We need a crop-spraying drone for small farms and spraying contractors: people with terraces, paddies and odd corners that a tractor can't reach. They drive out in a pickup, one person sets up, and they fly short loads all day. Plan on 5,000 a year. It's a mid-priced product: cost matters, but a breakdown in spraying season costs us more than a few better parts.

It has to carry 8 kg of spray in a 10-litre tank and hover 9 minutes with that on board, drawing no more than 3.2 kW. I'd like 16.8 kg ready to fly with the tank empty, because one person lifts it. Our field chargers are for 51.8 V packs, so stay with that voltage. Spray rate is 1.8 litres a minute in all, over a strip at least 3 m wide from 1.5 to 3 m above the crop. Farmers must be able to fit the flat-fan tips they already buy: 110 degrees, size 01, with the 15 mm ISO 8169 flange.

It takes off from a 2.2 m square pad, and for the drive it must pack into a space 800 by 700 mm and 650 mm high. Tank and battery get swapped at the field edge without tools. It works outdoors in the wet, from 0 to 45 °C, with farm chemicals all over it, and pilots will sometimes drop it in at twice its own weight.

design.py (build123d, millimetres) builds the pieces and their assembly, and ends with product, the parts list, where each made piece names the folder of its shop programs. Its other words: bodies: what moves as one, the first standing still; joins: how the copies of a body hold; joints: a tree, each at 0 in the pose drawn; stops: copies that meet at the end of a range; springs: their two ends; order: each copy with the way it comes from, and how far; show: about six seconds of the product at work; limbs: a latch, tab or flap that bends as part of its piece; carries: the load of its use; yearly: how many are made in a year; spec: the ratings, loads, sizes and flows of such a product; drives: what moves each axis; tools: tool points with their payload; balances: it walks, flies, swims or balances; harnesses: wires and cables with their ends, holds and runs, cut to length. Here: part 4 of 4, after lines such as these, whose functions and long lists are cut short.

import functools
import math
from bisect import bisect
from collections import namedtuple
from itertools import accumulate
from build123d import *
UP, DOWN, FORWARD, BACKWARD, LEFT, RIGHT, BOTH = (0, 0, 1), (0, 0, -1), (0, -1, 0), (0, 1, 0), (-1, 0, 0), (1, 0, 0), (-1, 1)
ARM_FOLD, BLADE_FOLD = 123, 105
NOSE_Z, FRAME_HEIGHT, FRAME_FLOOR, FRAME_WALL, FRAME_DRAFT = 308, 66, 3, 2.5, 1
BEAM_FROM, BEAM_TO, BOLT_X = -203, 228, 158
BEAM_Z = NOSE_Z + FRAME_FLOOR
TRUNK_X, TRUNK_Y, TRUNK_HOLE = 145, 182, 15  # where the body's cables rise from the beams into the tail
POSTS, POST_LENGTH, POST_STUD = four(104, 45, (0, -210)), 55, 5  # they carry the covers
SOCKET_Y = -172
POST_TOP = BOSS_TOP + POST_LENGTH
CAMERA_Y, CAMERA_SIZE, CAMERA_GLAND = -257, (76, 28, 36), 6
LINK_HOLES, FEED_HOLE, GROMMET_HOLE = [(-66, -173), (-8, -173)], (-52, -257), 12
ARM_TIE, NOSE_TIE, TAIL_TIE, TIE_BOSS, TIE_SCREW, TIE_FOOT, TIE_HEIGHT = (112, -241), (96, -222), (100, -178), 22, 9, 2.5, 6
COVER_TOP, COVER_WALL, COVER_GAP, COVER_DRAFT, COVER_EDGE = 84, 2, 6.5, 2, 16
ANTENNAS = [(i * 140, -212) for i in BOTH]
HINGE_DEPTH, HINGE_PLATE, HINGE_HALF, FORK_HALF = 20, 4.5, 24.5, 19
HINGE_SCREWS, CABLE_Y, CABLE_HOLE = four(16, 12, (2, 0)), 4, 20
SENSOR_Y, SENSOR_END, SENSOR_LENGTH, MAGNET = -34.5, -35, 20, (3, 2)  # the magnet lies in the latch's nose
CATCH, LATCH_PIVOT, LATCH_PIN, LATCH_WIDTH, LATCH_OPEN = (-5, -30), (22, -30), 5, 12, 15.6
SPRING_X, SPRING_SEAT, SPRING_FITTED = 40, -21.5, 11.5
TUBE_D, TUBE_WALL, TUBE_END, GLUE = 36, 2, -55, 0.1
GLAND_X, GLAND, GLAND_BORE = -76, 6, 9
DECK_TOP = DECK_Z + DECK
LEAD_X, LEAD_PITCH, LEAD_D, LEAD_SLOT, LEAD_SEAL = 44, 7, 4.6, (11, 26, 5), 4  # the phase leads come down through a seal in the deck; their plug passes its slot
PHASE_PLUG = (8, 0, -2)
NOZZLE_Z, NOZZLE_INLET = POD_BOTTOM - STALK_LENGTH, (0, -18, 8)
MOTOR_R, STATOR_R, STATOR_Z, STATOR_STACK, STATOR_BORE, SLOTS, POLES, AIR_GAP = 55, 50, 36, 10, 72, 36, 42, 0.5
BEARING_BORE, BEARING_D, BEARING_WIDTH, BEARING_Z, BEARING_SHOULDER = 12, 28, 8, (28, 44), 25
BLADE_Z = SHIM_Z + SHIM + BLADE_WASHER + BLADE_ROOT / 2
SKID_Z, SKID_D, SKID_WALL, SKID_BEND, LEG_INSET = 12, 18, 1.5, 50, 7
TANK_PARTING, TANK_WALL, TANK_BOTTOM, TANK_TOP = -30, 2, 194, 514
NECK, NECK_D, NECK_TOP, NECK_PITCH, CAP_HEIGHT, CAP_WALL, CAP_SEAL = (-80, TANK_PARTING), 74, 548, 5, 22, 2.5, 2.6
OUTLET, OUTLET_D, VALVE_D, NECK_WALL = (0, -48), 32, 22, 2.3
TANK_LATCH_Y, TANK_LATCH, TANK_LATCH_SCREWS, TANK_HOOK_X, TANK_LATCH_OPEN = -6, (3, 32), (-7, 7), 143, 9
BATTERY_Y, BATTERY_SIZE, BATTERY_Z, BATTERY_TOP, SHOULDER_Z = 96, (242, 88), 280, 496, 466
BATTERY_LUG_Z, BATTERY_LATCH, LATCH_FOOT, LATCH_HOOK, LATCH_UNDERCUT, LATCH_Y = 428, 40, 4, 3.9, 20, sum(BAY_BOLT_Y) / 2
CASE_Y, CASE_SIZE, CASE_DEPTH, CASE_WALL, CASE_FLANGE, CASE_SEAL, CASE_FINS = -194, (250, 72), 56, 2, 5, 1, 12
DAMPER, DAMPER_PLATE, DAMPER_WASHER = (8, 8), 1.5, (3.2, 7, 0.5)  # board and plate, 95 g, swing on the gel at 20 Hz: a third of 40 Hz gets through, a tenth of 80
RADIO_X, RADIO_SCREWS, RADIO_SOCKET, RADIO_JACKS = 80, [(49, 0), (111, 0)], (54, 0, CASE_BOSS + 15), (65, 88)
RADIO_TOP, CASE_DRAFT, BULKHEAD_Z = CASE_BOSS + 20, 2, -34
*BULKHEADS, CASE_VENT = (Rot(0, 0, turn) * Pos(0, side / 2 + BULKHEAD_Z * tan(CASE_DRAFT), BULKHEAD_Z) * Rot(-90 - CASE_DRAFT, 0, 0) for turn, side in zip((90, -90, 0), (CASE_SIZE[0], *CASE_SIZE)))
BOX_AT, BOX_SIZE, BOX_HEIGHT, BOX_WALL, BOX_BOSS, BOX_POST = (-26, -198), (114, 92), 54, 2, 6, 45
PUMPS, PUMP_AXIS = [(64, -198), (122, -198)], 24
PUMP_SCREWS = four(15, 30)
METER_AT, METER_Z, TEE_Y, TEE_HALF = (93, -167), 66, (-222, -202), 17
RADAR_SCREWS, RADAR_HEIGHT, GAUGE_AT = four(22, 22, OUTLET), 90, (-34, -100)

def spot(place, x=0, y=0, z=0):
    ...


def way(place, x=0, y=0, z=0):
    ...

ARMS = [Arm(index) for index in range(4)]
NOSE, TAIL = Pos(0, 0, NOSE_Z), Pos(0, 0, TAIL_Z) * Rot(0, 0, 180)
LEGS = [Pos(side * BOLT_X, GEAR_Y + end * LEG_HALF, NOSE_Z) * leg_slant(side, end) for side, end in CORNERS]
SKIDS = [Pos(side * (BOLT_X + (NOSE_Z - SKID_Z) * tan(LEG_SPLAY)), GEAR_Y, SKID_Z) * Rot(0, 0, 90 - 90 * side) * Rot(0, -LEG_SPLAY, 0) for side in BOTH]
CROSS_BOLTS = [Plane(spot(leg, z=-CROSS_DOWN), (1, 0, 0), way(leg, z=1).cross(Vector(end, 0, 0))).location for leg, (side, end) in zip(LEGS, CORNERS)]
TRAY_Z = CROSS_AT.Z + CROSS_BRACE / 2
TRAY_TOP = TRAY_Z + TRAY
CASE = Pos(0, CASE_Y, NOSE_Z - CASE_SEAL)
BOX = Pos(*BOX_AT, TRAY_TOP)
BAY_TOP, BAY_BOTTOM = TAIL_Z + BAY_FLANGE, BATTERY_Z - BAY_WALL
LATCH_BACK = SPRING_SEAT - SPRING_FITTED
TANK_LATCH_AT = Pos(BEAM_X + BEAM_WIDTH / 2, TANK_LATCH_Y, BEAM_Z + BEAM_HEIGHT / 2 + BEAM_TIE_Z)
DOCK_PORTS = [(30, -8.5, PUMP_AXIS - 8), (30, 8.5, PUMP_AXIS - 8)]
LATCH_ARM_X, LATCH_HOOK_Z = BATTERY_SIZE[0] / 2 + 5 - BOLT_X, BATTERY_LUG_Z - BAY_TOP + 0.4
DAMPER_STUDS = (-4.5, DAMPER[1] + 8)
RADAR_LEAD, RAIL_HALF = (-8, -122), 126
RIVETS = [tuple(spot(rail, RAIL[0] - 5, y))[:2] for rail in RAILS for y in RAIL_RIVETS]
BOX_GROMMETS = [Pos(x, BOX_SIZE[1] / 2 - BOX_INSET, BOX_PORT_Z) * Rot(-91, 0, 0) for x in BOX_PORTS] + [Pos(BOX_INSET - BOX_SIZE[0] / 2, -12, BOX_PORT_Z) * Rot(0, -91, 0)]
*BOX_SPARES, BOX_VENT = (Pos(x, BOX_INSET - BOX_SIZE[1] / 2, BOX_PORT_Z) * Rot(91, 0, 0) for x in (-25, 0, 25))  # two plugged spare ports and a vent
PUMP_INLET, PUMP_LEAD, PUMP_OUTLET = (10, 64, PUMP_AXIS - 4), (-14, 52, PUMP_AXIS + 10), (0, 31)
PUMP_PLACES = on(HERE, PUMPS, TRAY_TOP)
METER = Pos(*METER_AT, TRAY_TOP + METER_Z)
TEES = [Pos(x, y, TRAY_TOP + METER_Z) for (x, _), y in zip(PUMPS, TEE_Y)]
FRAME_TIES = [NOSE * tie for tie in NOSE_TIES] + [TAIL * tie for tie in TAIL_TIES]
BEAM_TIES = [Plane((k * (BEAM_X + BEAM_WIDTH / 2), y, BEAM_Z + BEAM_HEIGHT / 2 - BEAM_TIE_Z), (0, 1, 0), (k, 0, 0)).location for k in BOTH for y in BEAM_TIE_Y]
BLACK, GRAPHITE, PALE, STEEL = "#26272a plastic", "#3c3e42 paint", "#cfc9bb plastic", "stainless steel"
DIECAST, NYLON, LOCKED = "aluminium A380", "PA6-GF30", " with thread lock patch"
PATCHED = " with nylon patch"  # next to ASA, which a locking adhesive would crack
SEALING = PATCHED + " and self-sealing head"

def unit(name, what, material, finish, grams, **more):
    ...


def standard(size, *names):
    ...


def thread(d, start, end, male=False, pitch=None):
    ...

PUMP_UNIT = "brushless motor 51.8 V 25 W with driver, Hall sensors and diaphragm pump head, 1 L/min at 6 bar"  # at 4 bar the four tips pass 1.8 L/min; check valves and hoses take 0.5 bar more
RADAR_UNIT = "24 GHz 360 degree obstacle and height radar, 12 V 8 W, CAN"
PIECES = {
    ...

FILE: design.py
    **unit("Radar base", RADAR_UNIT, "aluminium A380", GRAPHITE, 330, threads=[thread(4, (x - OUTLET[0], y - OUTLET[1], 0), (x - OUTLET[0], y - OUTLET[1], -9)) for x, y in RADAR_SCREWS]),
    **unit("Radome", RADAR_UNIT, "ASA", "#8b8f86 plastic", 90),
    **unit("Level gauge", "ultrasonic level sensor, 12 V 0.2 W", "PBT-GF30", BLACK, 25),
    **unit("Gauge pad", "ultrasonic coupling pad 22 x 6", "silicone", "grey rubber", 2.6),
    **unit("Pump", PUMP_UNIT, "PP-GF30", "#7d5c52 plastic", 220, threads=[thread(4, (*p, 0), (*p, 9.5)) for p in PUMP_SCREWS]), **unit("Pump rotor", PUMP_UNIT, "stainless steel 304", STEEL, 60),
    **unit("Flow meter", "two-channel electromagnetic flow meter, 12 V 1 W, push-in ports", "PP-GF30", "#7f8484 plastic", 120),
    **unit("Front hose tee", "push-in hose tee 8 mm with long stem", "acetal (POM)", BLACK, 9), **unit("Rear hose tee", "push-in hose tee 8 mm with stem", "acetal (POM)", BLACK, 8),
    **unit("Cover post", "hexagon standoff M3 x 55, male and female", "aluminium 6061-T6", "aluminium", 4,
           threads=[thread(3, (0, 0, 0), (0, 0, -POST_STUD), True), thread(3, (0, 0, POST_LENGTH), (0, 0, POST_LENGTH - 9))]),
    **unit("Box post", "hexagon standoff M3 x 45, female", "aluminium 6061-T6", "aluminium", 3, threads=[thread(3, (0, 0, 0), (0, 0, 9)), thread(3, (0, 0, BOX_POST), (0, 0, BOX_POST - 9))]),
    **unit("Floor grommet", "cable grommet 4 mm for a 12 mm hole in 3 mm", "rubber EPDM", "black rubber", 1), **unit("Feed grommet", "cable grommet 4 mm for a 9 mm hole in 2 mm", "rubber EPDM", "black rubber", 0.4),
    **unit("Port grommet", "cable grommet 2 mm for a 9 mm hole in 2 mm", "rubber EPDM", "black rubber", 0.4), **unit("Tie mount", "screw-on cable tie mount 19 x 8", "PA6", BLACK, 0.5),
    **unit("Link grommet", "cable grommet 4.5 mm for a 12 mm hole in 3 mm", "rubber EPDM", "black rubber", 1), **unit("Hinge grommet", "split cable grommet 10 mm for a 20 mm hole in 7 mm", "rubber EPDM", "black rubber", 3),
    **unit("Trunk grommet", "sleeve grommet 11 mm for a 15 mm hole", "rubber EPDM", "black rubber", 1.1), **unit("Tail grommet", "sleeve grommet 4.5 mm for a 15 mm hole", "rubber EPDM", "black rubber", 2),
    **unit("Beam plug", "blanking plug for a 15 mm hole", "rubber EPDM", "black rubber", 2.1), **unit("Port plug", "blanking plug for a 12 mm hole in 2 mm", "rubber EPDM", "black rubber", 0.9),
    **unit("Membrane vent", "ePTFE membrane vent M6 with sealing face, IP67, 0.5 L/min at 70 mbar", "PA6", "#8d9092 plastic", 0.6, threads=[thread(6, (0, 0, 0), (0, 0, -7), True)]),

    **unit("Gel damper", "silicone gel mount 8 x 8 with two steel M3 studs, 0.4 N/mm", "silicone", "grey rubber", 1.6,
           threads=[thread(3, (0, 0, 0), (0, 0, DAMPER_STUDS[0]), True), thread(3, (0, 0, DAMPER[1]), (0, 0, DAMPER_STUDS[1]), True)]),
    **unit("Bay sleeve", "compression limiter 5.3 x 8 x 3", "stainless steel 304", STEEL, 0.7), **unit("Latch sleeve", "compression limiter 5.3 x 8 x 7", "stainless steel 304", STEEL, 1.6),
    **unit("Socket sleeve", "round spacer 3.2 x 5 x 4", "stainless steel 304", STEEL, 0.4), **unit("Socket washer", "wide washer 3.2 x 12 x 1", "stainless steel 304", STEEL, 0.8),
    "Damper washer": {"bought": "NYLON M3"}, "Rail rivet": {"bought": "RIVET 3x3.5", "material": "aluminium 5052-H32"},
    **standard("ISO7089 M5", "Bay washer"), **standard("ISO10511 M3", "Damper nut"), **standard("ISO7380 M3x12" + LOCKED, "Socket screw", "Post screw"),
    "Box seal": {"bought": "ORING 3x1.5", "material": "rubber FKM"}, "Lock magnet": {"bought": "MAGNET 3x2"}, "Bearing outer ring": {"bought": "BEARING 6001 2RS"}, "Bearing inner ring": {"bought": "BEARING 6001 2RS"},
    **standard("ISO7380 M3x6" + LOCKED, "ESC screw", "Board screw", "Avionics screw"), **standard("ISO7380 M3x8" + LOCKED, "Camera screw", "Tie mount screw", "Case screw"),
    **standard("ISO7380 M3x8" + PATCHED, "Cover screw"), **standard("ISO7380 M3x12" + SEALING, "Lid screw"), **standard("ISO7380 M3x16" + SEALING, "Box screw"),
    **standard("ISO7380 M4x10" + LOCKED, "Pump screw"), **standard("ISO7380 M4x10", "Strap bolt"), **standard("ISO7380 M4x25", "Tray bolt"), **standard("ISO7380 M4x30", "Brace bolt"),
    **standard("ISO4762 M4x10" + LOCKED, "Motor screw", "Hub screw"),
    **standard("ISO4762 M4x12" + LOCKED, "Radar screw", "Nozzle screw"), **standard("ISO4762 M4x16" + LOCKED, "Clamp screw"), **standard("ISO4762 M4x35", "Socket bolt"),
    **standard("ISO4762 M5x14" + LOCKED, "Hinge screw"), **standard("ISO4762 M5x16", "Leg screw"),
    **standard("ISO4762 M5x75", "Beam bolt"), **standard("ISO4762 M5x80", "Long beam bolt"),
    **standard("ISO10511 M4", "Socket nut", "Brace nut", "Tray nut"), **standard("ISO7040 M5", "Beam nut", "Leg nut"), **standard("ISO7040 M6", "Pivot nut"), **standard("ISO4035 M12x1" + PATCHED, "Antenna nut"),
    **standard("ISO4035 M6" + PATCHED, "Bulkhead nut"), **standard("ISO7089 M6", "Nut washer"),
    **standard("TAPPING 2.9x9.5", "Pod screw", "Beam screw", "Guide screw", "Latch screw"), **standard("TAPPING 2.9x13", "Stalk screw"), **standard("DIN6799 7", "Hinge clip"),
}


# ---- What moves, what holds, and the order of assembly
def copies(name, *numbers):
    return [f"{name}-{n}" for n in numbers]


def every(name, count):
    return copies(name, *range(1, count + 1))


def put(what, direction=None, travel=80, **more):
    step = {"put": [what] if isinstance(what, str) else what, **more}
    return step if direction is None else {**step, "from": direction, "travel": travel}


def group(name, *steps):
    return {"group": name, "steps": list(steps)}


BODIES = {"frame": [], "tank": ["Tank-1", "Outlet bulkhead-1", "Outlet gasket-1", "Outlet nut-1", "Outlet valve-1", "Valve gasket-1"], "cap": ["Tank cap-1", "Cap gasket-1", "Vent valve-1"], "battery": ["Battery-1"],
          "pump rotor 1": ["Pump rotor-1"], "pump rotor 2": ["Pump rotor-2"]}
JOINS = [["Vent valve-1", "Tank cap-1", "snap"], ["Cap gasket-1", "Tank cap-1", "press"], ["Gauge pad-1", "Level gauge-1", "press"],
         # These four are push-in fittings, held by a toothed collet and sealed by an O-ring
         ["Flow meter-1", "Pump-1", "press"], ["Flow meter-1", "Pump-2", "press"], ["Front hose tee-1", "Flow meter-1", "press"], ["Rear hose tee-1", "Flow meter-1", "press"],
         *([f"Beam cap-{n}", f"Side beam-{n}", "press"] for n in (1, 2)), *([f"Tank pad-{n}", f"Side beam-{n}", "glue"] for n in (1, 2)),
         ["Cover gasket-1", "Nose frame-1", "glue"], ["Cover gasket-2", "Tail frame-1", "glue"], ["Socket collar-1", "Tail cover-1", "glue"],
         ["Trunk grommet-1", "Tail frame-1", "press"], ["Tail grommet-1", "Tail frame-1", "press"], *([f"Beam plug-{n}", f"Side beam-{n}", "press"] for n in (1, 2)),
         *([f"Beam seal-{n}", f"Side beam-{n}", "glue"] for n in (1, 2)), ["Gauge cushion-1", "Spray tray-1", "glue"], ["Level gauge-1", "Gauge cushion-1", "glue"],
         *([f"Skid pad-{n}", f"Skid-{(n + 1) // 2}", "press"] for n in (1, 2, 3, 4))]
JOINTS = [{"name": "tank lift", "type": "slide", "on": "frame", "moves": "tank", "at": (*OUTLET, TANK_BOTTOM), "axis": UP, "range": [0, 360], "comes_out": True,
           "holds_by": "hand", "after": {"tank latch": TANK_LATCH_OPEN}},
          {"name": "cap", "type": "screw", "on": "tank", "moves": "cap", "at": (*NECK, NECK_TOP), "axis": UP, "pitch": NECK_PITCH, "range": [0, 1800], "comes_out": True},
          {"name": "battery lift", "type": "slide", "on": "frame", "moves": "battery", "at": (0, BATTERY_Y, BATTERY_Z), "axis": UP, "range": [0, 260], "comes_out": True,
           "holds_by": "hand", "after": {"battery latch": 6}},  # a hand holds tank and battery only on their way; seated, the latches' hooks do
          *({"name": f"pump {n}", "type": "hinge", "on": "frame", "moves": f"pump rotor {n}", "at": spot(place, z=PUMP_AXIS), "axis": (0, 1, 0)} for n, place in enumerate(PUMP_PLACES, 1))]
LIMBS = [{"name": "battery latch", "of": "Battery latch-1", "box": [(LATCH_ARM_X - 5, -25, 10), (LATCH_ARM_X + 10, 25, 90)],
          "at": (BOLT_X + LATCH_ARM_X + 1.5, LATCH_Y, BAY_TOP + 10), "axis": BACKWARD, "range": [0, 6]},
         {"name": "tank latch", "of": "Tank latch-1", "box": [(-25, -20, 4), (10, 20, 110)], "at": spot(TANK_LATCH_AT, TANK_LATCH[0] / 2, 0, 4), "axis": BACKWARD, "range": [0, TANK_LATCH_OPEN]}]
DRIVES = [{"joint": f"pump {n}", "by": [f"Pump-{n}", f"Pump rotor-{n}"], "rated": 0.06, "peak": 0.15, "speed": 18000} for n in (1, 2)]
STOPS = [{"joint": "battery lift", "at": 0, "between": ["Battery-1", "Battery bay-1"]}, {"joint": "tank lift", "at": 0, "between": ["Tank-1", "Tank pad-1"]}]
SPRINGS, ARM_STEPS, POD_STEPS, BLADE_STEPS = [], [], [], []
UNLATCHED, STOWED, FOLDED = {}, {}, {}

for arm in ARMS:
    n = arm.number

    def own(name, count=1):
        return copies(name, *range((n - 1) * count + 1, n * count + 1))

    def one(*names):
        return [f"{name}-{n}" for name in names]

    arm.tube = ["Right arm tube-1", "Left arm tube-1", "Left arm tube-2", "Right arm tube-2"][n - 1]
    arm.lens = ["Green lens-1", "Green lens-2", "Red lens-1", "Red lens-2"][n - 1]
    out, side, pin_axis, up = way(arm.hinge, x=1), way(arm.hinge, y=-1), way(arm.hinge, z=1), way(arm.motor, z=1)
    blades = copies("Propeller blade " + ("CCW" if arm.hand < 0 else "CW"), *((1, 2) if n < 3 else (3, 4)))
    outer, inner, washers = own("Bearing outer ring", 2), own("Bearing inner ring", 2), own("Pivot washer", 4)

    BODIES[f"arm {n}"] = [arm.tube, arm.lens, *outer, *own("Hinge bush", 2), *own("Tube pin", 2), *own("Clamp screw", 4), *own("ESC screw", 4), *own("Pod screw", 5), *own("Stalk screw", 3), *own("Motor screw", 4),
                          *one("Arm root", "Latch pin", "Latch spring", "Tube gland", "Motor mount", "Phase seal", "ESC housing", "Thermal pad", "ESC board", "ESC lid", "ESC potting", "Pod cover",
                               "Nozzle stalk", "Nozzle body", "Nozzle cap", "Nozzle tip", "Nozzle screw", "Motor base", "Stator", "Stator winding")]
    BODIES[f"latch {n}"] = one("Arm latch", "Lock magnet")
    BODIES[f"rotor {n}"] = [*inner, *washers, *own("Hub screw", 4), *own("Pivot bolt", 2), *own("Pivot nut", 2), *own("Nut washer", 2), *own("Pivot shim", 2), *own("Disc spring", 2),
                            *one("Motor shaft", "Bearing spacer", "Circlip", "Motor bell", "Magnet rotor", "Lower hub plate", "Upper hub plate")]
    JOINS += [[arm.tube, *one("Arm root"), "glue"], [*one("Lock magnet", "Arm latch"), "glue"], [*one("Latch pin", "Arm root"), "press"], [*one("Catch pin", "Hinge base"), "press"],
              *([c, *one("Arm root"), "press"] for c in own("Hinge bush", 2) + own("Tube pin", 2)), [*one("Hinge clip", "Hinge pin"), "snap"], [*one("Tube gland"), arm.tube, "press"],
              *([c, *one("Nut plate"), "press"] for c in own("Hinge dowel", 2)), *([c, "Nose frame-1" if arm.end < 0 else "Tail frame-1", "press"] for c in own("Hinge dowel", 2)),
              [*one("ESC lid", "ESC housing"), "glue"], [*one("ESC potting", "ESC housing"), "glue"], [*one("Phase seal", "Motor mount"), "press"],
              [*one("Hinge buffer", "Hinge base"), "glue"], [*one("Brake pad", "Hinge base"), "glue"],
              [*one("Motor mount"), arm.tube, "clamp"], [*one("ESC housing"), arm.tube, "clamp"], [arm.lens, *one("Pod cover"), "glue"], [*one("Thermal pad", "ESC housing"), "glue"],
              [*one("Stator", "Motor base"), "glue"], [*one("Magnet rotor", "Motor bell"), "glue"], [*one("Motor shaft", "Motor bell"), "press"], [*one("Circlip", "Motor shaft"), "snap"],
              *([c, *one("Motor base"), "press"] for c in outer), *([c, *one("Motor shaft"), "press"] for c in inner), *([c, *one("Lower hub plate"), "press"] for c in own("Pivot bolt", 2))]

    # Stowed, the hub lies across the arm and both blades point back along it. The front arms fold first.
    across = (90 - (arm.motor.inverse() * arm.rotor).orientation.Z + 180) % 360 - 180
    stowed = {f"rotor {n}": round(across, 1), f"blade {n}a": 90, f"blade {n}b": -90}
    first = {**stowed, f"latch {n}": LATCH_OPEN}
    if arm.end > 0:
        first.update({k: v for k, v in {**UNLATCHED, **STOWED, **FOLDED}.items() if str(5 - n) in k})
    STOWED.update(stowed)
    UNLATCHED[f"latch {n}"], FOLDED[f"fold {n}"] = LATCH_OPEN, ARM_FOLD
    JOINTS += [{"name": f"fold {n}", "type": "hinge", "on": "frame", "moves": f"arm {n}", "at": arm.pin.position, "axis": pin_axis, "range": [0, FOLDED[f"fold {n}"]], "after": first,
                "holds_by": one("Arm latch", "Catch pin")},  # open, the latch holds it; folded, its lobes lie past centre on the brake pad
               {"name": f"latch {n}", "type": "hinge", "on": f"arm {n}", "moves": f"latch {n}", "at": spot(arm.hinge, *LATCH_PIVOT), "axis": pin_axis, "range": [0, LATCH_OPEN]},
               {"name": f"rotor {n}", "type": "hinge", "on": f"arm {n}", "moves": f"rotor {n}", "at": spot(arm.motor, z=BEARING_Z[1]), "axis": up}]
    for letter, copy, place, washer in zip("ab", blades, arm.blades, washers[1::2]):
        BODIES[f"blade {n}{letter}"] = [copy]
        JOINTS.append({"name": f"blade {n}{letter}", "type": "hinge", "on": f"rotor {n}", "moves": f"blade {n}{letter}", "at": spot(place, z=BLADE_Z), "axis": up,
                       "range": [-BLADE_FOLD, BLADE_FOLD], "holds_by": [washer, copy]})
    STOPS += [{"joint": f"fold {n}", "at": 0, "between": one("Arm root", "Hinge buffer")}, {"joint": f"latch {n}", "at": 0, "between": one("Arm latch", "Catch pin")},
              {"joint": f"fold {n}", "at": ARM_FOLD, "between": one("Arm root", "Hinge base")}, {"joint": f"latch {n}", "at": LATCH_OPEN, "between": one("Arm latch", "Arm root")}]
    SPRINGS.append({"copy": f"Latch spring-{n}", "from": [f"arm {n}", spot(arm.hinge, SPRING_X, SPRING_SEAT)], "to": [f"latch {n}", spot(arm.hinge, SPRING_X, LATCH_BACK)]})
    DRIVES.append({"joint": f"rotor {n}", "by": one("Stator", "Magnet rotor"), "rated": 3.4, "peak": 5, "speed": 19200})  # 0.114 N m/A at 30 A; 3200 rpm

    ARM_STEPS += [
        group(f"bell {n}", put(one("Motor bell")), put(one("Motor shaft"), up), put(one("Magnet rotor"), -up)),
        group(f"motor {n}", put(one("Motor base")), put([outer[0], inner[0]], -up), put(one("Bearing spacer"), up), put([outer[1], inner[1]], up), put(one("Stator", "Stator winding"), up),
              put(f"@bell {n}", up), put(one("Circlip"), -up), put(one("Motor mount"), -up), put(own("Motor screw", 4), -up), put(one("Phase seal"), -up)),
        group(f"speed controller {n}", put(one("ESC housing")), put(one("Thermal pad"), -up), put(one("ESC board"), -up), put(own("ESC screw", 4), -up),
              put(one("ESC potting"), in_place="poured"), put(one("ESC lid"), -up)),
        group(f"arm {n}", put(one("Arm root")), *(put(c, pin_axis * k) for c, k in zip(own("Hinge bush", 2), (1, -1))), put(arm.tube, out),
              *(put(c, pin_axis * k) for c, k in zip(own("Tube pin", 2), (1, -1))), put(f"@motor {n}", up), put(f"@speed controller {n}", -up), put(own("Clamp screw", 4), up, 120),
              put(one("Tube gland"), out, 160)),
        group(f"nut plate {n}", put(one("Nut plate")), put(own("Hinge dowel", 2), out)), put(f"@nut plate {n}", path=[-out * 8, (0, 0, 150)]),
        put(one("Hinge base"), out), put(own("Hinge screw", 4), out), put(one("Hinge buffer", "Brake pad"), out),
        put(one("Lock sensor"), path=[-out * 22, (0, 0, 150)]), put(one("Catch pin"), way(arm.pin, z=1), 150),
        put(f"@arm {n}", out, 120), put(one("Hinge pin"), way(arm.pin, z=1), 150), put(one("Hinge clip"), path=[way(arm.pin, x=-14), way(arm.pin, z=-60)]),
        put(one("Hinge grommet"), path=[-out * 18, (0, 0, 150)]),
        group(f"latch {n}", put(one("Arm latch")), put(one("Lock magnet"), -out)), put(one("Latch spring"), side), put(f"@latch {n}", side), put(one("Latch pin"), way(arm.pin, z=1), 150)]
    POD_STEPS += [
        group(f"sprinkler {n}", put(one("Nozzle stalk")), put(one("Nozzle body", "Nozzle cap", "Nozzle tip"), -up), put(one("Nozzle screw"), up, 120)),
        group(f"pod {n}", put(one("Pod cover")), put(arm.lens, up, 100), put(f"@sprinkler {n}", -up), put(own("Stalk screw", 3), -up, 40)),
        put(f"@pod {n}", -up, 120), put(own("Pod screw", 5), up, 120)]
    BLADE_STEPS += [
        group(f"hub {n}", put(one("Lower hub plate")), put(own("Pivot bolt", 2), -up)), put(f"@hub {n}", up), put(own("Hub screw", 4), up), put(own("Disc spring", 2), up), put(own("Pivot shim", 2), up),
        put(washers[::2], up), put(blades, up), put(washers[1::2], up), put(one("Upper hub plate"), up), put(own("Nut washer", 2), up), put(own("Pivot nut", 2), up)]

GEAR_STEPS = []
for n, legs, sockets in ((1, (0, 3), ("Leg socket B-1", "Leg socket A-2")), (2, (1, 2), ("Leg socket A-1", "Leg socket B-2"))):
    out, numbers = way(SKIDS[n - 1], x=1), [k + 1 for k in legs]
    GEAR_STEPS += [
        group(f"skid {n}", put(f"Skid-{n}"), put(copies("Skid pad", 2 * n - 1, 2 * n), along=f"Skid-{n}"), *(put(socket, way(LEGS[k], z=1)) for socket, k in zip(sockets, legs)),
              put(copies("Socket bolt", *numbers), out), put(copies("Socket nut", *numbers), -out), put(f"Side brace-{n}", -out),
              put(copies("Leg sleeve", *numbers), out), put(copies("Brace bolt", *numbers), out), put(copies("Brace nut", *numbers), -out)),
        put(f"@skid {n}", DOWN, 200)]

ORDER = [
    put("Nose frame-1"), put([*every("Link grommet", 2), "Floor grommet-1"], UP), put(every("Side beam", 2), UP, 100), put(every("Beam seal", 2), UP), put(every("Beam cap", 2), BACKWARD),
    put(every("Beam plug", 2), DOWN), put("Tail frame-1", UP), put(copies("Beam bolt", 5, 6, 9, 10), UP, 160), put(every("Beam nut", 4), DOWN), put(["Trunk grommet-1", "Tail grommet-1"], UP),
    put("Battery bay-1", UP, 180), put("Battery latch-1", UP), put(every("Bay sleeve", 2) + every("Latch sleeve", 2), UP), put(every("Bay washer", 4), UP),
    put(copies("Beam bolt", 7, 8) + copies("Long beam bolt", 3, 4), UP, 160), put(copies("Beam nut", 5, 6, 7, 8), DOWN),
    put(every("Tank pad", 2), UP), put(every("Tank guide", 2), DOWN), put(every("Guide screw", 6), DOWN), put("Tank latch-1", RIGHT), put(every("Latch screw", 2), RIGHT), put(every("Leg spacer", 2), DOWN),
    *GEAR_STEPS, put(every("Leg screw", 2) + every("Beam bolt", 4) + every("Long beam bolt", 2), UP, 160), put(copies("Leg nut", 1, 3, 5, 7), path=[(0, 0, -11), (-80, 0, 0)]),
    put(copies("Leg nut", 2, 4, 6, 8), path=[(0, 0, -11), (80, 0, 0)]),
    *ARM_STEPS,
    put(every("Tie mount", 8), UP), put(every("Tie mount screw", 8), UP), put(copies("Tie mount", 9, 10, 11), LEFT), put(copies("Tie mount", 12, 13, 14), RIGHT),
    put(every("Beam screw", 3), LEFT), put(copies("Beam screw", 4, 5, 6), RIGHT),
    put(every("Camera", 2), DOWN), put(every("Camera screw", 4), UP, 120), put(every("Distribution board", 2), UP, 120), put(every("Board screw", 10), UP, 120), put(every("Cover post", 12), UP, 120),
    put(every("Socket washer", 2), UP), put(every("Socket sleeve", 2), UP), put(["Battery socket-1", "Upward radar-1"], UP), put(copies("Socket washer", 3, 4), UP),
    put(every("Socket screw", 2) + every("Post screw", 2), UP),
    group("avionics", put("Avionics case-1"), put("Radio antenna-1", LEFT), put("Radio antenna-2", RIGHT), put("Membrane vent-1", way(CASE_VENT, z=1)),
          *(put(f"Bulkhead nut-{n}", path=[way(place, z=-8), (0, 0, 80)]) for n, place in enumerate((*BULKHEADS, CASE_VENT), 1)), put("Radio-1", UP), put(every("Avionics screw", 2), UP),
          put(every("Gel damper", 4), UP), put("Damper plate-1", UP), put(every("Damper washer", 4), UP), put("Flight controller-1", UP), put(every("Damper nut", 4), UP), put("Case gasket-1", UP)),
    put("@avionics", DOWN, 320), put(every("Case screw", 4), UP, 120),
    group("spray box", put("Spray box-1"), put(every("Box seal", 4), DOWN), put(every("Port grommet", 5), BACKWARD), put("Feed grommet-1", LEFT), put("Spray board-1", UP),
          put([*every("Port plug", 2), "Membrane vent-2"], FORWARD), put("Bulkhead nut-4", path=[way(BOX_VENT, z=-8), (0, 0, 80)])),
    group("spray tray", put("Spray tray-1"), put(every("Tray rail", 2), DOWN), put(every("Rail rivet", len(RIVETS)), UP), put("Feed grommet-2", UP),
          put("@spray box", UP), put(every("Box post", 4), UP), put(every("Box screw", 4), DOWN), put(every("Pump", 2) + every("Pump rotor", 2), UP), put(every("Pump screw", 8), DOWN),
          put("Gauge cushion-1", UP), put("Level gauge-1", UP), put("Gauge pad-1", UP), put("Flow meter-1", UP), put(["Front hose tee-1", "Rear hose tee-1"], FORWARD),
          put(["Radar base-1", "Radome-1"], DOWN), put(["Tank coupling-1", "Coupling seal-1"], UP), put(every("Radar screw", 4), UP), put("Lid gasket-1", UP), put("Spray box lid-1", UP), put(every("Lid screw", 4), UP)),
    put("@spray tray", DOWN, 300), put(every("Strap bolt", 2), UP, 200), put(copies("Tray nut", 4, 5), DOWN, 30),
    group("front brace", put("Cross brace-1"), put(every("Tray sleeve", 3), UP)),
    *(step for n, tube, bolt in ((1, "@front brace", CROSS_BOLTS[0]), (2, "Cross brace-2", CROSS_BOLTS[2])) for step in (
        put(tube, DOWN, 160), put(copies("Leg sleeve", 2 * n + 3, 2 * n + 4), way(bolt, z=1)),
        put(copies("Brace bolt", 2 * n + 3, 2 * n + 4), way(bolt, z=1)), put(copies("Brace nut", 2 * n + 3, 2 * n + 4), way(bolt, z=-1), 30))),
    put(every("Tray bolt", 3), UP, 60), put(every("Tray nut", 3), DOWN),
    *POD_STEPS,
    group("tail cover", put("Tail cover-1"), put(every("RTK antenna", 2), UP), put(every("Antenna nut", 2), DOWN, 100), put("Socket collar-1", DOWN, 100)),
    put(every("Cover gasket", 2), UP), put("@tail cover", UP, 150), put("Nose cover-1", UP, 150), put(every("Cover screw", 8), UP, 120),
    group("cap", put("Tank cap-1"), put("Vent valve-1", UP), put("Cap gasket-1", DOWN)),
    group("outlet", put("Outlet bulkhead-1"), put("Outlet gasket-1", DOWN)), group("valve", put("Outlet valve-1"), put("Valve gasket-1", UP)),
    group("tank", put("Tank-1"), put("@outlet", path=[(0, 0, 220), (NECK[0] - OUTLET[0], NECK[1] - OUTLET[1], 0), (0, 0, 200)]), put("Outlet nut-1", DOWN), put("@valve", DOWN),
          put("@cap", UP, 24, lead=NECK_PITCH, at=(*NECK, NECK_TOP))),
    put("@tank", UP, 400), *BLADE_STEPS, put("Battery-1", UP, 300)]


# ---- Wiring and hoses
# VBAT    51.8 V, 62 A in hover, 88 A at rated torque, 150 A for seconds: battery (its BMS holds switch, precharge and fuse) > socket > tail hub > trunk, 44 A > nose hub; from each hub 22 A to each of two speed controllers
# phases  23 A in hover, 30 A rated, 44 A for seconds: speed controller (100 V bridge, sensorless) > plug in the pod > its motor
# VSPRAY  51.8 V, 1.2 A behind a 3 A fuse: nose hub > spray board > both pumps, each with its own driver and a PWM line
# +12V    1 A from a converter on each hub: flight controller (from either hub), radio, cameras, RTK receivers, upward radar, arm-lock sensors
# +12V    1 A from the spray board's converter: radar, flow meter, level gauge
# One CAN bus serves the speed controllers alone; the other serves battery, RTK receivers, radars and spray board.
# The flight controller reads the lock sensors: each sees the magnet in its latch's nose only when the hook lies over the catch pin.
# The stop is on the remote control; the battery's switch cuts everything.
# In the grommets of the avionics case and the spray box, the bundles are filled with silicone
def plug(board, ref, **more):
    return {"board": board, "ref": ref, **more}


def end(copy, by, place, at, out, **more):
    return {"on": copy, "by": by, "at": spot(place, *at), "out": way(place, *out), **more}


def hold(place, at, along, **what):
    return {"at": spot(place, *at), "along": way(place, *along), **what}


def tied(number, across):
    """A bundle on the bridge of a tie mount."""
    return hold((FRAME_TIES + BEAM_TIES)[number - 1], (0, 0, TIE_HEIGHT + across / 2), RIGHT, tie=f"Tie mount-{number}")


def led(place, *points):
    return [spot(place, *p) for p in points]


def harness(name, after, ends, runs, holds=None, **conductors):
    HARNESSES.append({"name": name, "after": after, "ends": ends, "holds": holds or {}, "runs": runs, **conductors})


COLOURS = ["red", "black", "yellow", "green", "white", "blue", "grey", "orange", "violet", "brown"]


def signal_lead(name, after, first, second, via, nets, amps, holds=None, cover="sleeve"):
    """Single wires, pin to like pin."""
    wires = [[net, f"a.{pin}", f"b.{pin}", f"AWG26 PTFE {colour}", amps if pin < 3 else 0.02] for pin, (net, colour) in enumerate(zip(nets, COLOURS), 1)]
    harness(name, after, {"a": first, "b": second}, [{"via": ["a", *via, "b"], "cover": cover}], holds, wires=wires)


def data_cable(name, after, first, second, via, nets, amps, d, holds=None):
    """Twisted pairs in a jacket, pin to like pin."""
    cores = [[net, str(pin), str(pin), colour, amps if pin < 3 else 0.02] for pin, (net, colour) in enumerate(zip(nets, COLOURS), 1)]
    harness(name, after, {"a": first, "b": second}, [["a", *via, "b"]], holds, cables=[{"kind": f"{len(nets)}x0.08 twisted-pair cable", "d": d, "from": "a", "to": "b", "cores": cores}])


def hose(name, d, bore, first, second, runs, after, holds=None):
    harness(name, after, {"a": first, "b": second}, runs, holds, cables=[{"kind": f"white PU hose {d}x{bore}", "d": d, "from": "a", "to": "b"}])


HARNESSES, THREADED = [], {"fitted_in_place": True}
SLACK = [(45 + 40 * k, 9 * (-1) ** (k + 1), 0) for k in range(7)]  # what the fold takes lies in waves in the tube
BUS, MOTOR_BUS, VIDEO = ["+12V", "GND", "CANH", "CANL"], ["MOTOR_CANH", "MOTOR_CANL"], ["VIDEO", "VIDEO_RTN"]
NOSE_HUB, TAIL_HUB, DECK_READY, TRAY_READY = "Distribution board-1", "Distribution board-2", "Post screw-2", "Radar screw-4"

for arm in ARMS:
    n, k, s, front = arm.number, arm.hand, arm.side, arm.end < 0
    hub, esc, up, port = NOSE_HUB if front else TAIL_HUB, f"ESC board-{n}", way(arm.motor, z=1), (k + 1) // 2
    # The speed controller gets its leads on the bench, before it is potted. Their plugs pass tube and hinge.
    bench, deck = f"ESC screw-{4 * n}", {"after": DECK_READY}
    harness(f"Arm {n}", bench,
            {"power": plug(hub, f"J{5 + port}", **deck), "bus": plug(hub, f"J{7 + port}", **deck), "plus": plug(esc, "J1", out=up), "minus": plug(esc, "J2", out=up), "node": plug(esc, "J6", out=up)},
            [["power", 85, "tie"], {"via": ["bus", 62, "tie"], "cover": "twisted"},
             {"via": ["tie", 76, "wall", 462, *led(arm.hinge, (10, CABLE_Y, 0), *SLACK), "gland"], "cover": "braid"},
             ["gland", 65, "plus"], ["gland", 65, "minus"], {"via": ["gland", 60, "node"], "cover": "twisted"}],
            {"tie": tied((1 if front else 5) + port, 10) | deck, "wall": hold(arm.hinge, (1 - HINGE_DEPTH, CABLE_Y, 0), RIGHT, by=f"Hinge grommet-{n}", after=f"Hinge grommet-{n}"),
             "gland": hold(arm.motor, (GLAND_X + GLAND / 2, 0, 0), RIGHT, by=f"Tube gland-{n}", after=f"Tube gland-{n}")},
            wires=[["VBAT", "power.2", "plus.1", "AWG12 silicone red", 22], ["GND", "power.1", "minus.1", "AWG12 silicone black", 22],
                   *([net, f"bus.{pin}", f"node.{pin}", f"AWG26 silicone {colour}", 0.02] for pin, net, colour in zip((1, 2), MOTOR_BUS, COLOURS[2:]))])
    phases, across = list(zip((1, 2, 3), "ABC", ("yellow", "blue", "orange"))), way(arm.motor, y=-1)
    inline = {"by": "MR60", "at": spot(arm.motor, *PHASE_PLUG), "row": across, "body": f"arm {n}", "after": f"Clamp screw-{4 * n}"}
    harness(f"Phases {n}", bench, {"plug": {**inline, "out": way(arm.motor, -1), "mates": f"Motor leads {n}.plug"}, **{phase: plug(esc, f"J{2 + pin}", out=up) for pin, phase, colour in phases}},
            [["plug", 42, phase] for phase in "ABC"], wires=[[f"PHASE_{phase}", f"plug.{pin}", f"{phase}.1", f"AWG12 silicone {colour}", 30] for pin, phase, colour in phases])
    harness(f"Motor leads {n}", f"Phase seal-{n}",
            {"motor": end(f"Stator winding-{n}", "lead", arm.motor, (LEAD_X, 0, STATOR_Z - 5), DOWN, row=across, pitch=LEAD_PITCH),
             "plug": {**inline, "out": way(arm.motor, 1), "mates": f"Phases {n}.plug", **THREADED}},
            [["motor", 48, "plug"]], wires=[[f"PHASE_{phase}", f"motor.{pin}", f"plug.{pin}", f"AWG12 silicone {colour}", 30] for pin, phase, colour in phases])
    signal_lead(f"Arm lock {n}", DECK_READY, plug(hub, f"J{9 + port}"), end(f"Lock sensor-{n}", "lead", arm.hinge, (SENSOR_END, SENSOR_Y, 0), LEFT),
                [115, *led(NOSE if front else TAIL, (k * 104, -261, 34))], [*BUS[:2], "LOCK_" + "AB"[port]], 0.01)

    tee, inlet = ("Front hose tee-1", TEES[0]) if front else ("Rear hose tee-1", TEES[1]), end(f"Nozzle body-{n}", "fitting", arm.nozzle, NOZZLE_INLET, UP)
    ties = {name: hold(arm.root * Rot(-k * turn, 0, 0), (x, 0, -TUBE_D / 2 - 4.2), RIGHT, tie=arm.tube) for name, x, turn in (("root", 150, 0), ("pod", 250, 50))}
    if front:
        ties["leg"] = hold(LEGS[n - 1], (0, -SKID_D / 2 - 4.2, -72), UP, tie=f"Skid-{1 + (s > 0)}")
        wrapped, body = [130 if s > 0 else 255], ["leg", 220]
    else:
        ties.update({name: tied(mount, 8.2) for mount, name in enumerate(("fore", "mid", "aft"), 12 if s > 0 else 9)})
        wrapped, body = [195, (165, -160, 250)], ["fore", 117, "mid", 117, "aft", 258]
        if s < 0:
            ties["leg"] = hold(LEGS[0], (0, SKID_D / 2 + 4.2, -72), UP, tie="Skid-1")
            wrapped, body = [305, (-60, -200, 212)], ["leg", 178, *body]
    hose(f"Delivery hose {n}", 8, 5, end(tee[0], "fitting", tee[1], (s * TEE_HALF, 0, 0), (s, 0, 0)), inlet,
         [{"via": ["a", *wrapped, body[0]], "cover": "tape"},
          [*body, "root", 104, "pod", 302, *led(arm.motor, (-150, -k * 42, -10), (-60, -k * 52, -18), (-14, -k * 45, -48)), "b"]], "Pod screw-20", ties)

TRUNK_Z = BEAM_Z + 25
harness("Battery", DECK_READY, {"socket": end("Battery socket-1", "lead", TAIL, (0, SOCKET_Y + 3, POST_TOP - 2), DOWN, row=way(TAIL, x=1), pitch=20),
                                "plus": plug(TAIL_HUB, "J1", by="ring M5", out=FORWARD), "minus": plug(TAIL_HUB, "J2", by="ring M5", out=FORWARD)},
        [["socket", 72, "plus"], ["socket", 66, "minus"]], wires=[["VBAT", "socket.1", "plus.1", "AWG6 silicone red", 88], ["GND", "socket.2", "minus.1", "AWG6 silicone black", 88]])
signal_lead("Battery data", DECK_READY, plug(TAIL_HUB, "J16", keyed="by its length"), end("Battery socket-1", "lead", TAIL, (20, SOCKET_Y + 3, POST_TOP - 2), DOWN), [60], BUS[2:], 0.02, cover="twisted")
harness("Trunk", DECK_READY, {name: plug(hub, ref, by="ring M5", out=RIGHT) for name, hub, ref in (("tp", TAIL_HUB, "J3"), ("tm", TAIL_HUB, "J4"), ("np", NOSE_HUB, "J1"), ("nm", NOSE_HUB, "J2"))},
        [["tp", 70, "tail"], ["tm", 58, "tail"], {"via": ["tail", 64, "floor", 475, (TRUNK_X, 140, TRUNK_Z), (TRUNK_X, BEAM_FROM, TRUNK_Z), "nose"], "cover": "braid"}, ["nose", 100, "np"], ["nose", 83, "nm"]],
        {"tail": tied(7, 11.4), "floor": hold(TAIL, (-TRUNK_X, -TRUNK_Y, 0), DOWN, by="Trunk grommet-1"), "nose": tied(4, 11.4)},
        wires=[["VBAT", "tp.1", "np.1", "AWG10 silicone red", 44], ["GND", "tm.1", "nm.1", "AWG10 silicone black", 44]])

for n, (name, frame, hub, ref) in enumerate((("NOSE", NOSE, NOSE_HUB, "J2"), ("TAIL", TAIL, TAIL_HUB, "J1")), 1):
    late, (x, y) = {"after": "Case screw-4"}, LINK_HOLES[2 - n]
    via, holds = [105, (20, -180, NOSE_Z + 45)], {"floor": hold(NOSE, (x, y, FRAME_FLOOR / 2), DOWN, by=f"Link grommet-{3 - n}", **late)}
    if name == "TAIL":
        via = [70, "tail", 62, "beam", 476, (-TRUNK_X, 140, TRUNK_Z), (-TRUNK_X, BEAM_FROM, TRUNK_Z), "nose", 80]
        holds.update(tail=tied(8, 4.4) | late, beam=hold(TAIL, (TRUNK_X, -TRUNK_Y, 0), DOWN, by="Tail grommet-1", **late), nose=tied(3, 4.4) | late)
    loop = led(NOSE * Pos(x, y), (-20, 0, -20), (-38, -22, -17), (-14, -34, -11))  # the case comes down 90 on it, so that fingers reach the plugs
    data_cable(f"{name.title()} link", "Damper nut-4", plug(hub, "J14", **late, **THREADED), plug("Flight controller-1", ref, keyed="by its label"), [*via, "floor", 135, *loop],
               [f"+12V>+12V_{name}", "GND>RETURN_TAIL" if name == "TAIL" else "GND", *BUS[2:], *MOTOR_BUS, *(f"{net}>{net}_{name}" for net in ("LOCK_A", "LOCK_B", *VIDEO))], 0.6, 4.4, holds)
    signal_lead(f"{name.title()} camera", DECK_READY, plug(hub, "J11"), end(f"Camera-{n}", "lead", frame, (0, CAMERA_Y, CAMERA_GLAND), UP), [42], BUS[:2] + VIDEO, 0.25, cover="twisted")
    data_cable(f"RTK {n}", DECK_READY, plug(TAIL_HUB, f"J{11 + n}"), end(f"RTK antenna-{n}", "lead", TAIL, (*ANTENNAS[n - 1], COVER_TOP - 10), DOWN), [175], BUS, 0.1, 2.8)
signal_lead("Radio", "Damper nut-4", plug("Flight controller-1", "J3"), end("Radio-1", "JST GH 8", CASE, RADIO_SOCKET, LEFT, row=FORWARD), [48],
            [*BUS[:2], "RADIO_TX", "RADIO_RX", *(f"{net}_{name}" for name in ("NOSE", "TAIL") for net in VIDEO)], 0.35, cover="twisted")
for n, (place, x, side) in enumerate(zip(BULKHEADS, RADIO_JACKS, (FORWARD, RIGHT)), 1):
    tapes = {name: hold(CASE, (at, CASE_WALL + 1.3 - CASE_SIZE[1] / 2, -20), LEFT, by="tape", on="Avionics case-1") for name, at in (("near", 35), ("far", -85)) if n == 1}
    harness(f"Radio pigtail {n}", "Damper nut-4", {"a": end("Radio-1", "U.FL", CASE, (x, 0, RADIO_TOP + 1.25), UP, exit=side, keyed="by its length"),
                                                   "b": end(f"Radio antenna-{n}", "lead", CASE * place, (0, 0, -7), DOWN)},
            [["a", *([50, "near", 122, "far", 55] if tapes else [32]), "b"]], tapes, cables=[{"kind": "coax 50 ohm", "d": 1.13, "from": "a", "to": "b"}])
data_cable("Upward radar", DECK_READY, plug(NOSE_HUB, "J13"), end("Upward radar-1", "lead", NOSE, (10, SOCKET_Y - 13, POST_TOP), FORWARD), [90], BUS, 0.2, 2.8)

LATE = {"after": "Tray bolt-2"}
harness("Spray feed", TRAY_READY, {"power": plug(NOSE_HUB, "J15", **LATE, **THREADED), "bus": plug(NOSE_HUB, "J12", **LATE, **THREADED), "in": plug("Spray board-1", "J1", **THREADED), "node": plug("Spray board-1", "J2", **THREADED)},
        [["power", 62, "floor"], {"via": ["bus", 62, "floor"], "cover": "twisted"}, {"via": ["floor", 165, (-105, -235, 205), "port"], "cover": "sleeve"},
         ["port", 70, "in"], {"via": ["port", 50, "node"], "cover": "twisted"}],
        {"floor": hold(NOSE, (*FEED_HOLE, FRAME_FLOOR / 2), DOWN, by="Floor grommet-1", **LATE), "port": hold(BOX * BOX_GROMMETS[5], (0, 0, -1), DOWN, by="Feed grommet-1")},
        wires=[["VSPRAY", "power.2", "in.2", "AWG20 silicone red", 1.2], ["GND", "power.1", "in.1", "AWG20 silicone black", 1.2],
               ["CANH", "bus.3", "node.1", "AWG26 silicone yellow", 0.02], ["CANL", "bus.4", "node.2", "AWG26 silicone green", 0.02]])
for port, (name, ref, far, outside, nets, amps) in enumerate((
        ("Level gauge", "J6", end("Level gauge-1", "lead", Pos(*GAUGE_AT, TRAY_TOP), (-13, 0, 24), LEFT), [65], [*BUS[:2], "LEVEL"], 0.02),
        ("Radar", "J7", end("Radar base-1", "lead", Pos(*OUTLET, TRAY_Z), (0, -50, -20), FORWARD), [105, (*RADAR_LEAD, TRAY_TOP + 5), (*RADAR_LEAD, TRAY_Z - 5)], BUS, 0.7),
        ("Flow meter", "J5", end("Flow meter-1", "lead", METER, (-36, 17, -4), BACKWARD), [115, (10, -128, 190)], [*BUS[:2], "FLOW1", "FLOW2"], 0.1),
        *((f"Pump {n}", f"J{2 + n}", end(f"Pump-{n}", "M8 3", place, PUMP_LEAD, BACKWARD, exit=LEFT, keyed="by its length"), [25 + 55 * n, (30 * n - 10, -130 + 12 * n, 172 + 5 * n)], ["VSPRAY", "GND", f"PWM{n}"], 0.5) for n, place in enumerate(PUMP_PLACES, 1)))):
    lead = functools.partial(data_cable, d=2.8) if nets is BUS else signal_lead
    lead(name, TRAY_READY, plug("Spray board-1", ref, keyed="by its label", **THREADED), far, [55, "port", *outside], nets, amps, holds={"port": hold(BOX * BOX_GROMMETS[port], (0, 0, -1), UP, by=f"Port grommet-{port + 1}")})
for n, place in enumerate(PUMP_PLACES, 1):
    hose(f"Suction hose {n}", 12, 8, end("Tank coupling-1", "fitting", Pos(*OUTLET, TRAY_TOP), DOCK_PORTS[n - 1], RIGHT), end(f"Pump-{n}", "fitting", place, PUMP_INLET, BACKWARD), [["a", 56 + 52 * n, "b"]], TRAY_READY)


def running(turns):
    """Rotors turn, diagonal ones alike, and the pumps run."""
    return {**{f"rotor {arm.number}": -arm.hand * 360 * turns for arm in ARMS}, "pump 1": 360 * turns, "pump 2": 360 * turns}


product = {
    "name": "Agricultural crop spraying drone (folding quadcopter)",
    "yearly": 5000,
    "pieces": PIECES,
    "bodies": BODIES,
    "joins": JOINS,
    "joints": JOINTS,
    "limbs": LIMBS,
    "stops": STOPS,
    "springs": SPRINGS,
    "drives": DRIVES,
    "harnesses": HARNESSES,
    "tools": [{"on": "Tank-1", "at": (*OUTLET, 340), "payload_kg": 8}],
    "balances": True,
    "order": ORDER,
    "carries": [{"on": ["Tank-1"], "newtons": 100}],
    "show": [{"light": True, "seconds": 0.3}, {"move": running(8), "seconds": 4, "steady": True},
             {"move": {**STOWED, **{f"rotor {arm.number}": running(8)[f"rotor {arm.number}"] + STOWED[f"rotor {arm.number}"] for arm in ARMS}, **UNLATCHED}, "seconds": 1},
             {"move": {"fold 1": ARM_FOLD, "fold 2": ARM_FOLD}, "seconds": 1}, {"move": {"fold 3": ARM_FOLD, "fold 4": ARM_FOLD}, "seconds": 1}],
    "spec": {"grams": 16800, "size": [None, None, 553], "volts": 51.8, "watts": 3200, "run_hours": 0.15, "use": "outdoor, wet", "celsius": [0, 45], "rpm": 2400,
             "loads": [{"on": f"Motor mount-{arm.number}", "newtons": 120, "way": UP, "at": spot(arm.motor, z=DECK_TOP)} for arm in ARMS[1:3]],
             "flows": [{"of": "water", "bar": 0.05, "in": (*NECK, NECK_TOP - 10), "out": (OUTLET[0] + DOCK_PORTS[0][0] - 2, OUTLET[1] + DOCK_PORTS[0][1], TRAY_TOP + DOCK_PORTS[0][2]), "bore": 1.5}]},
}
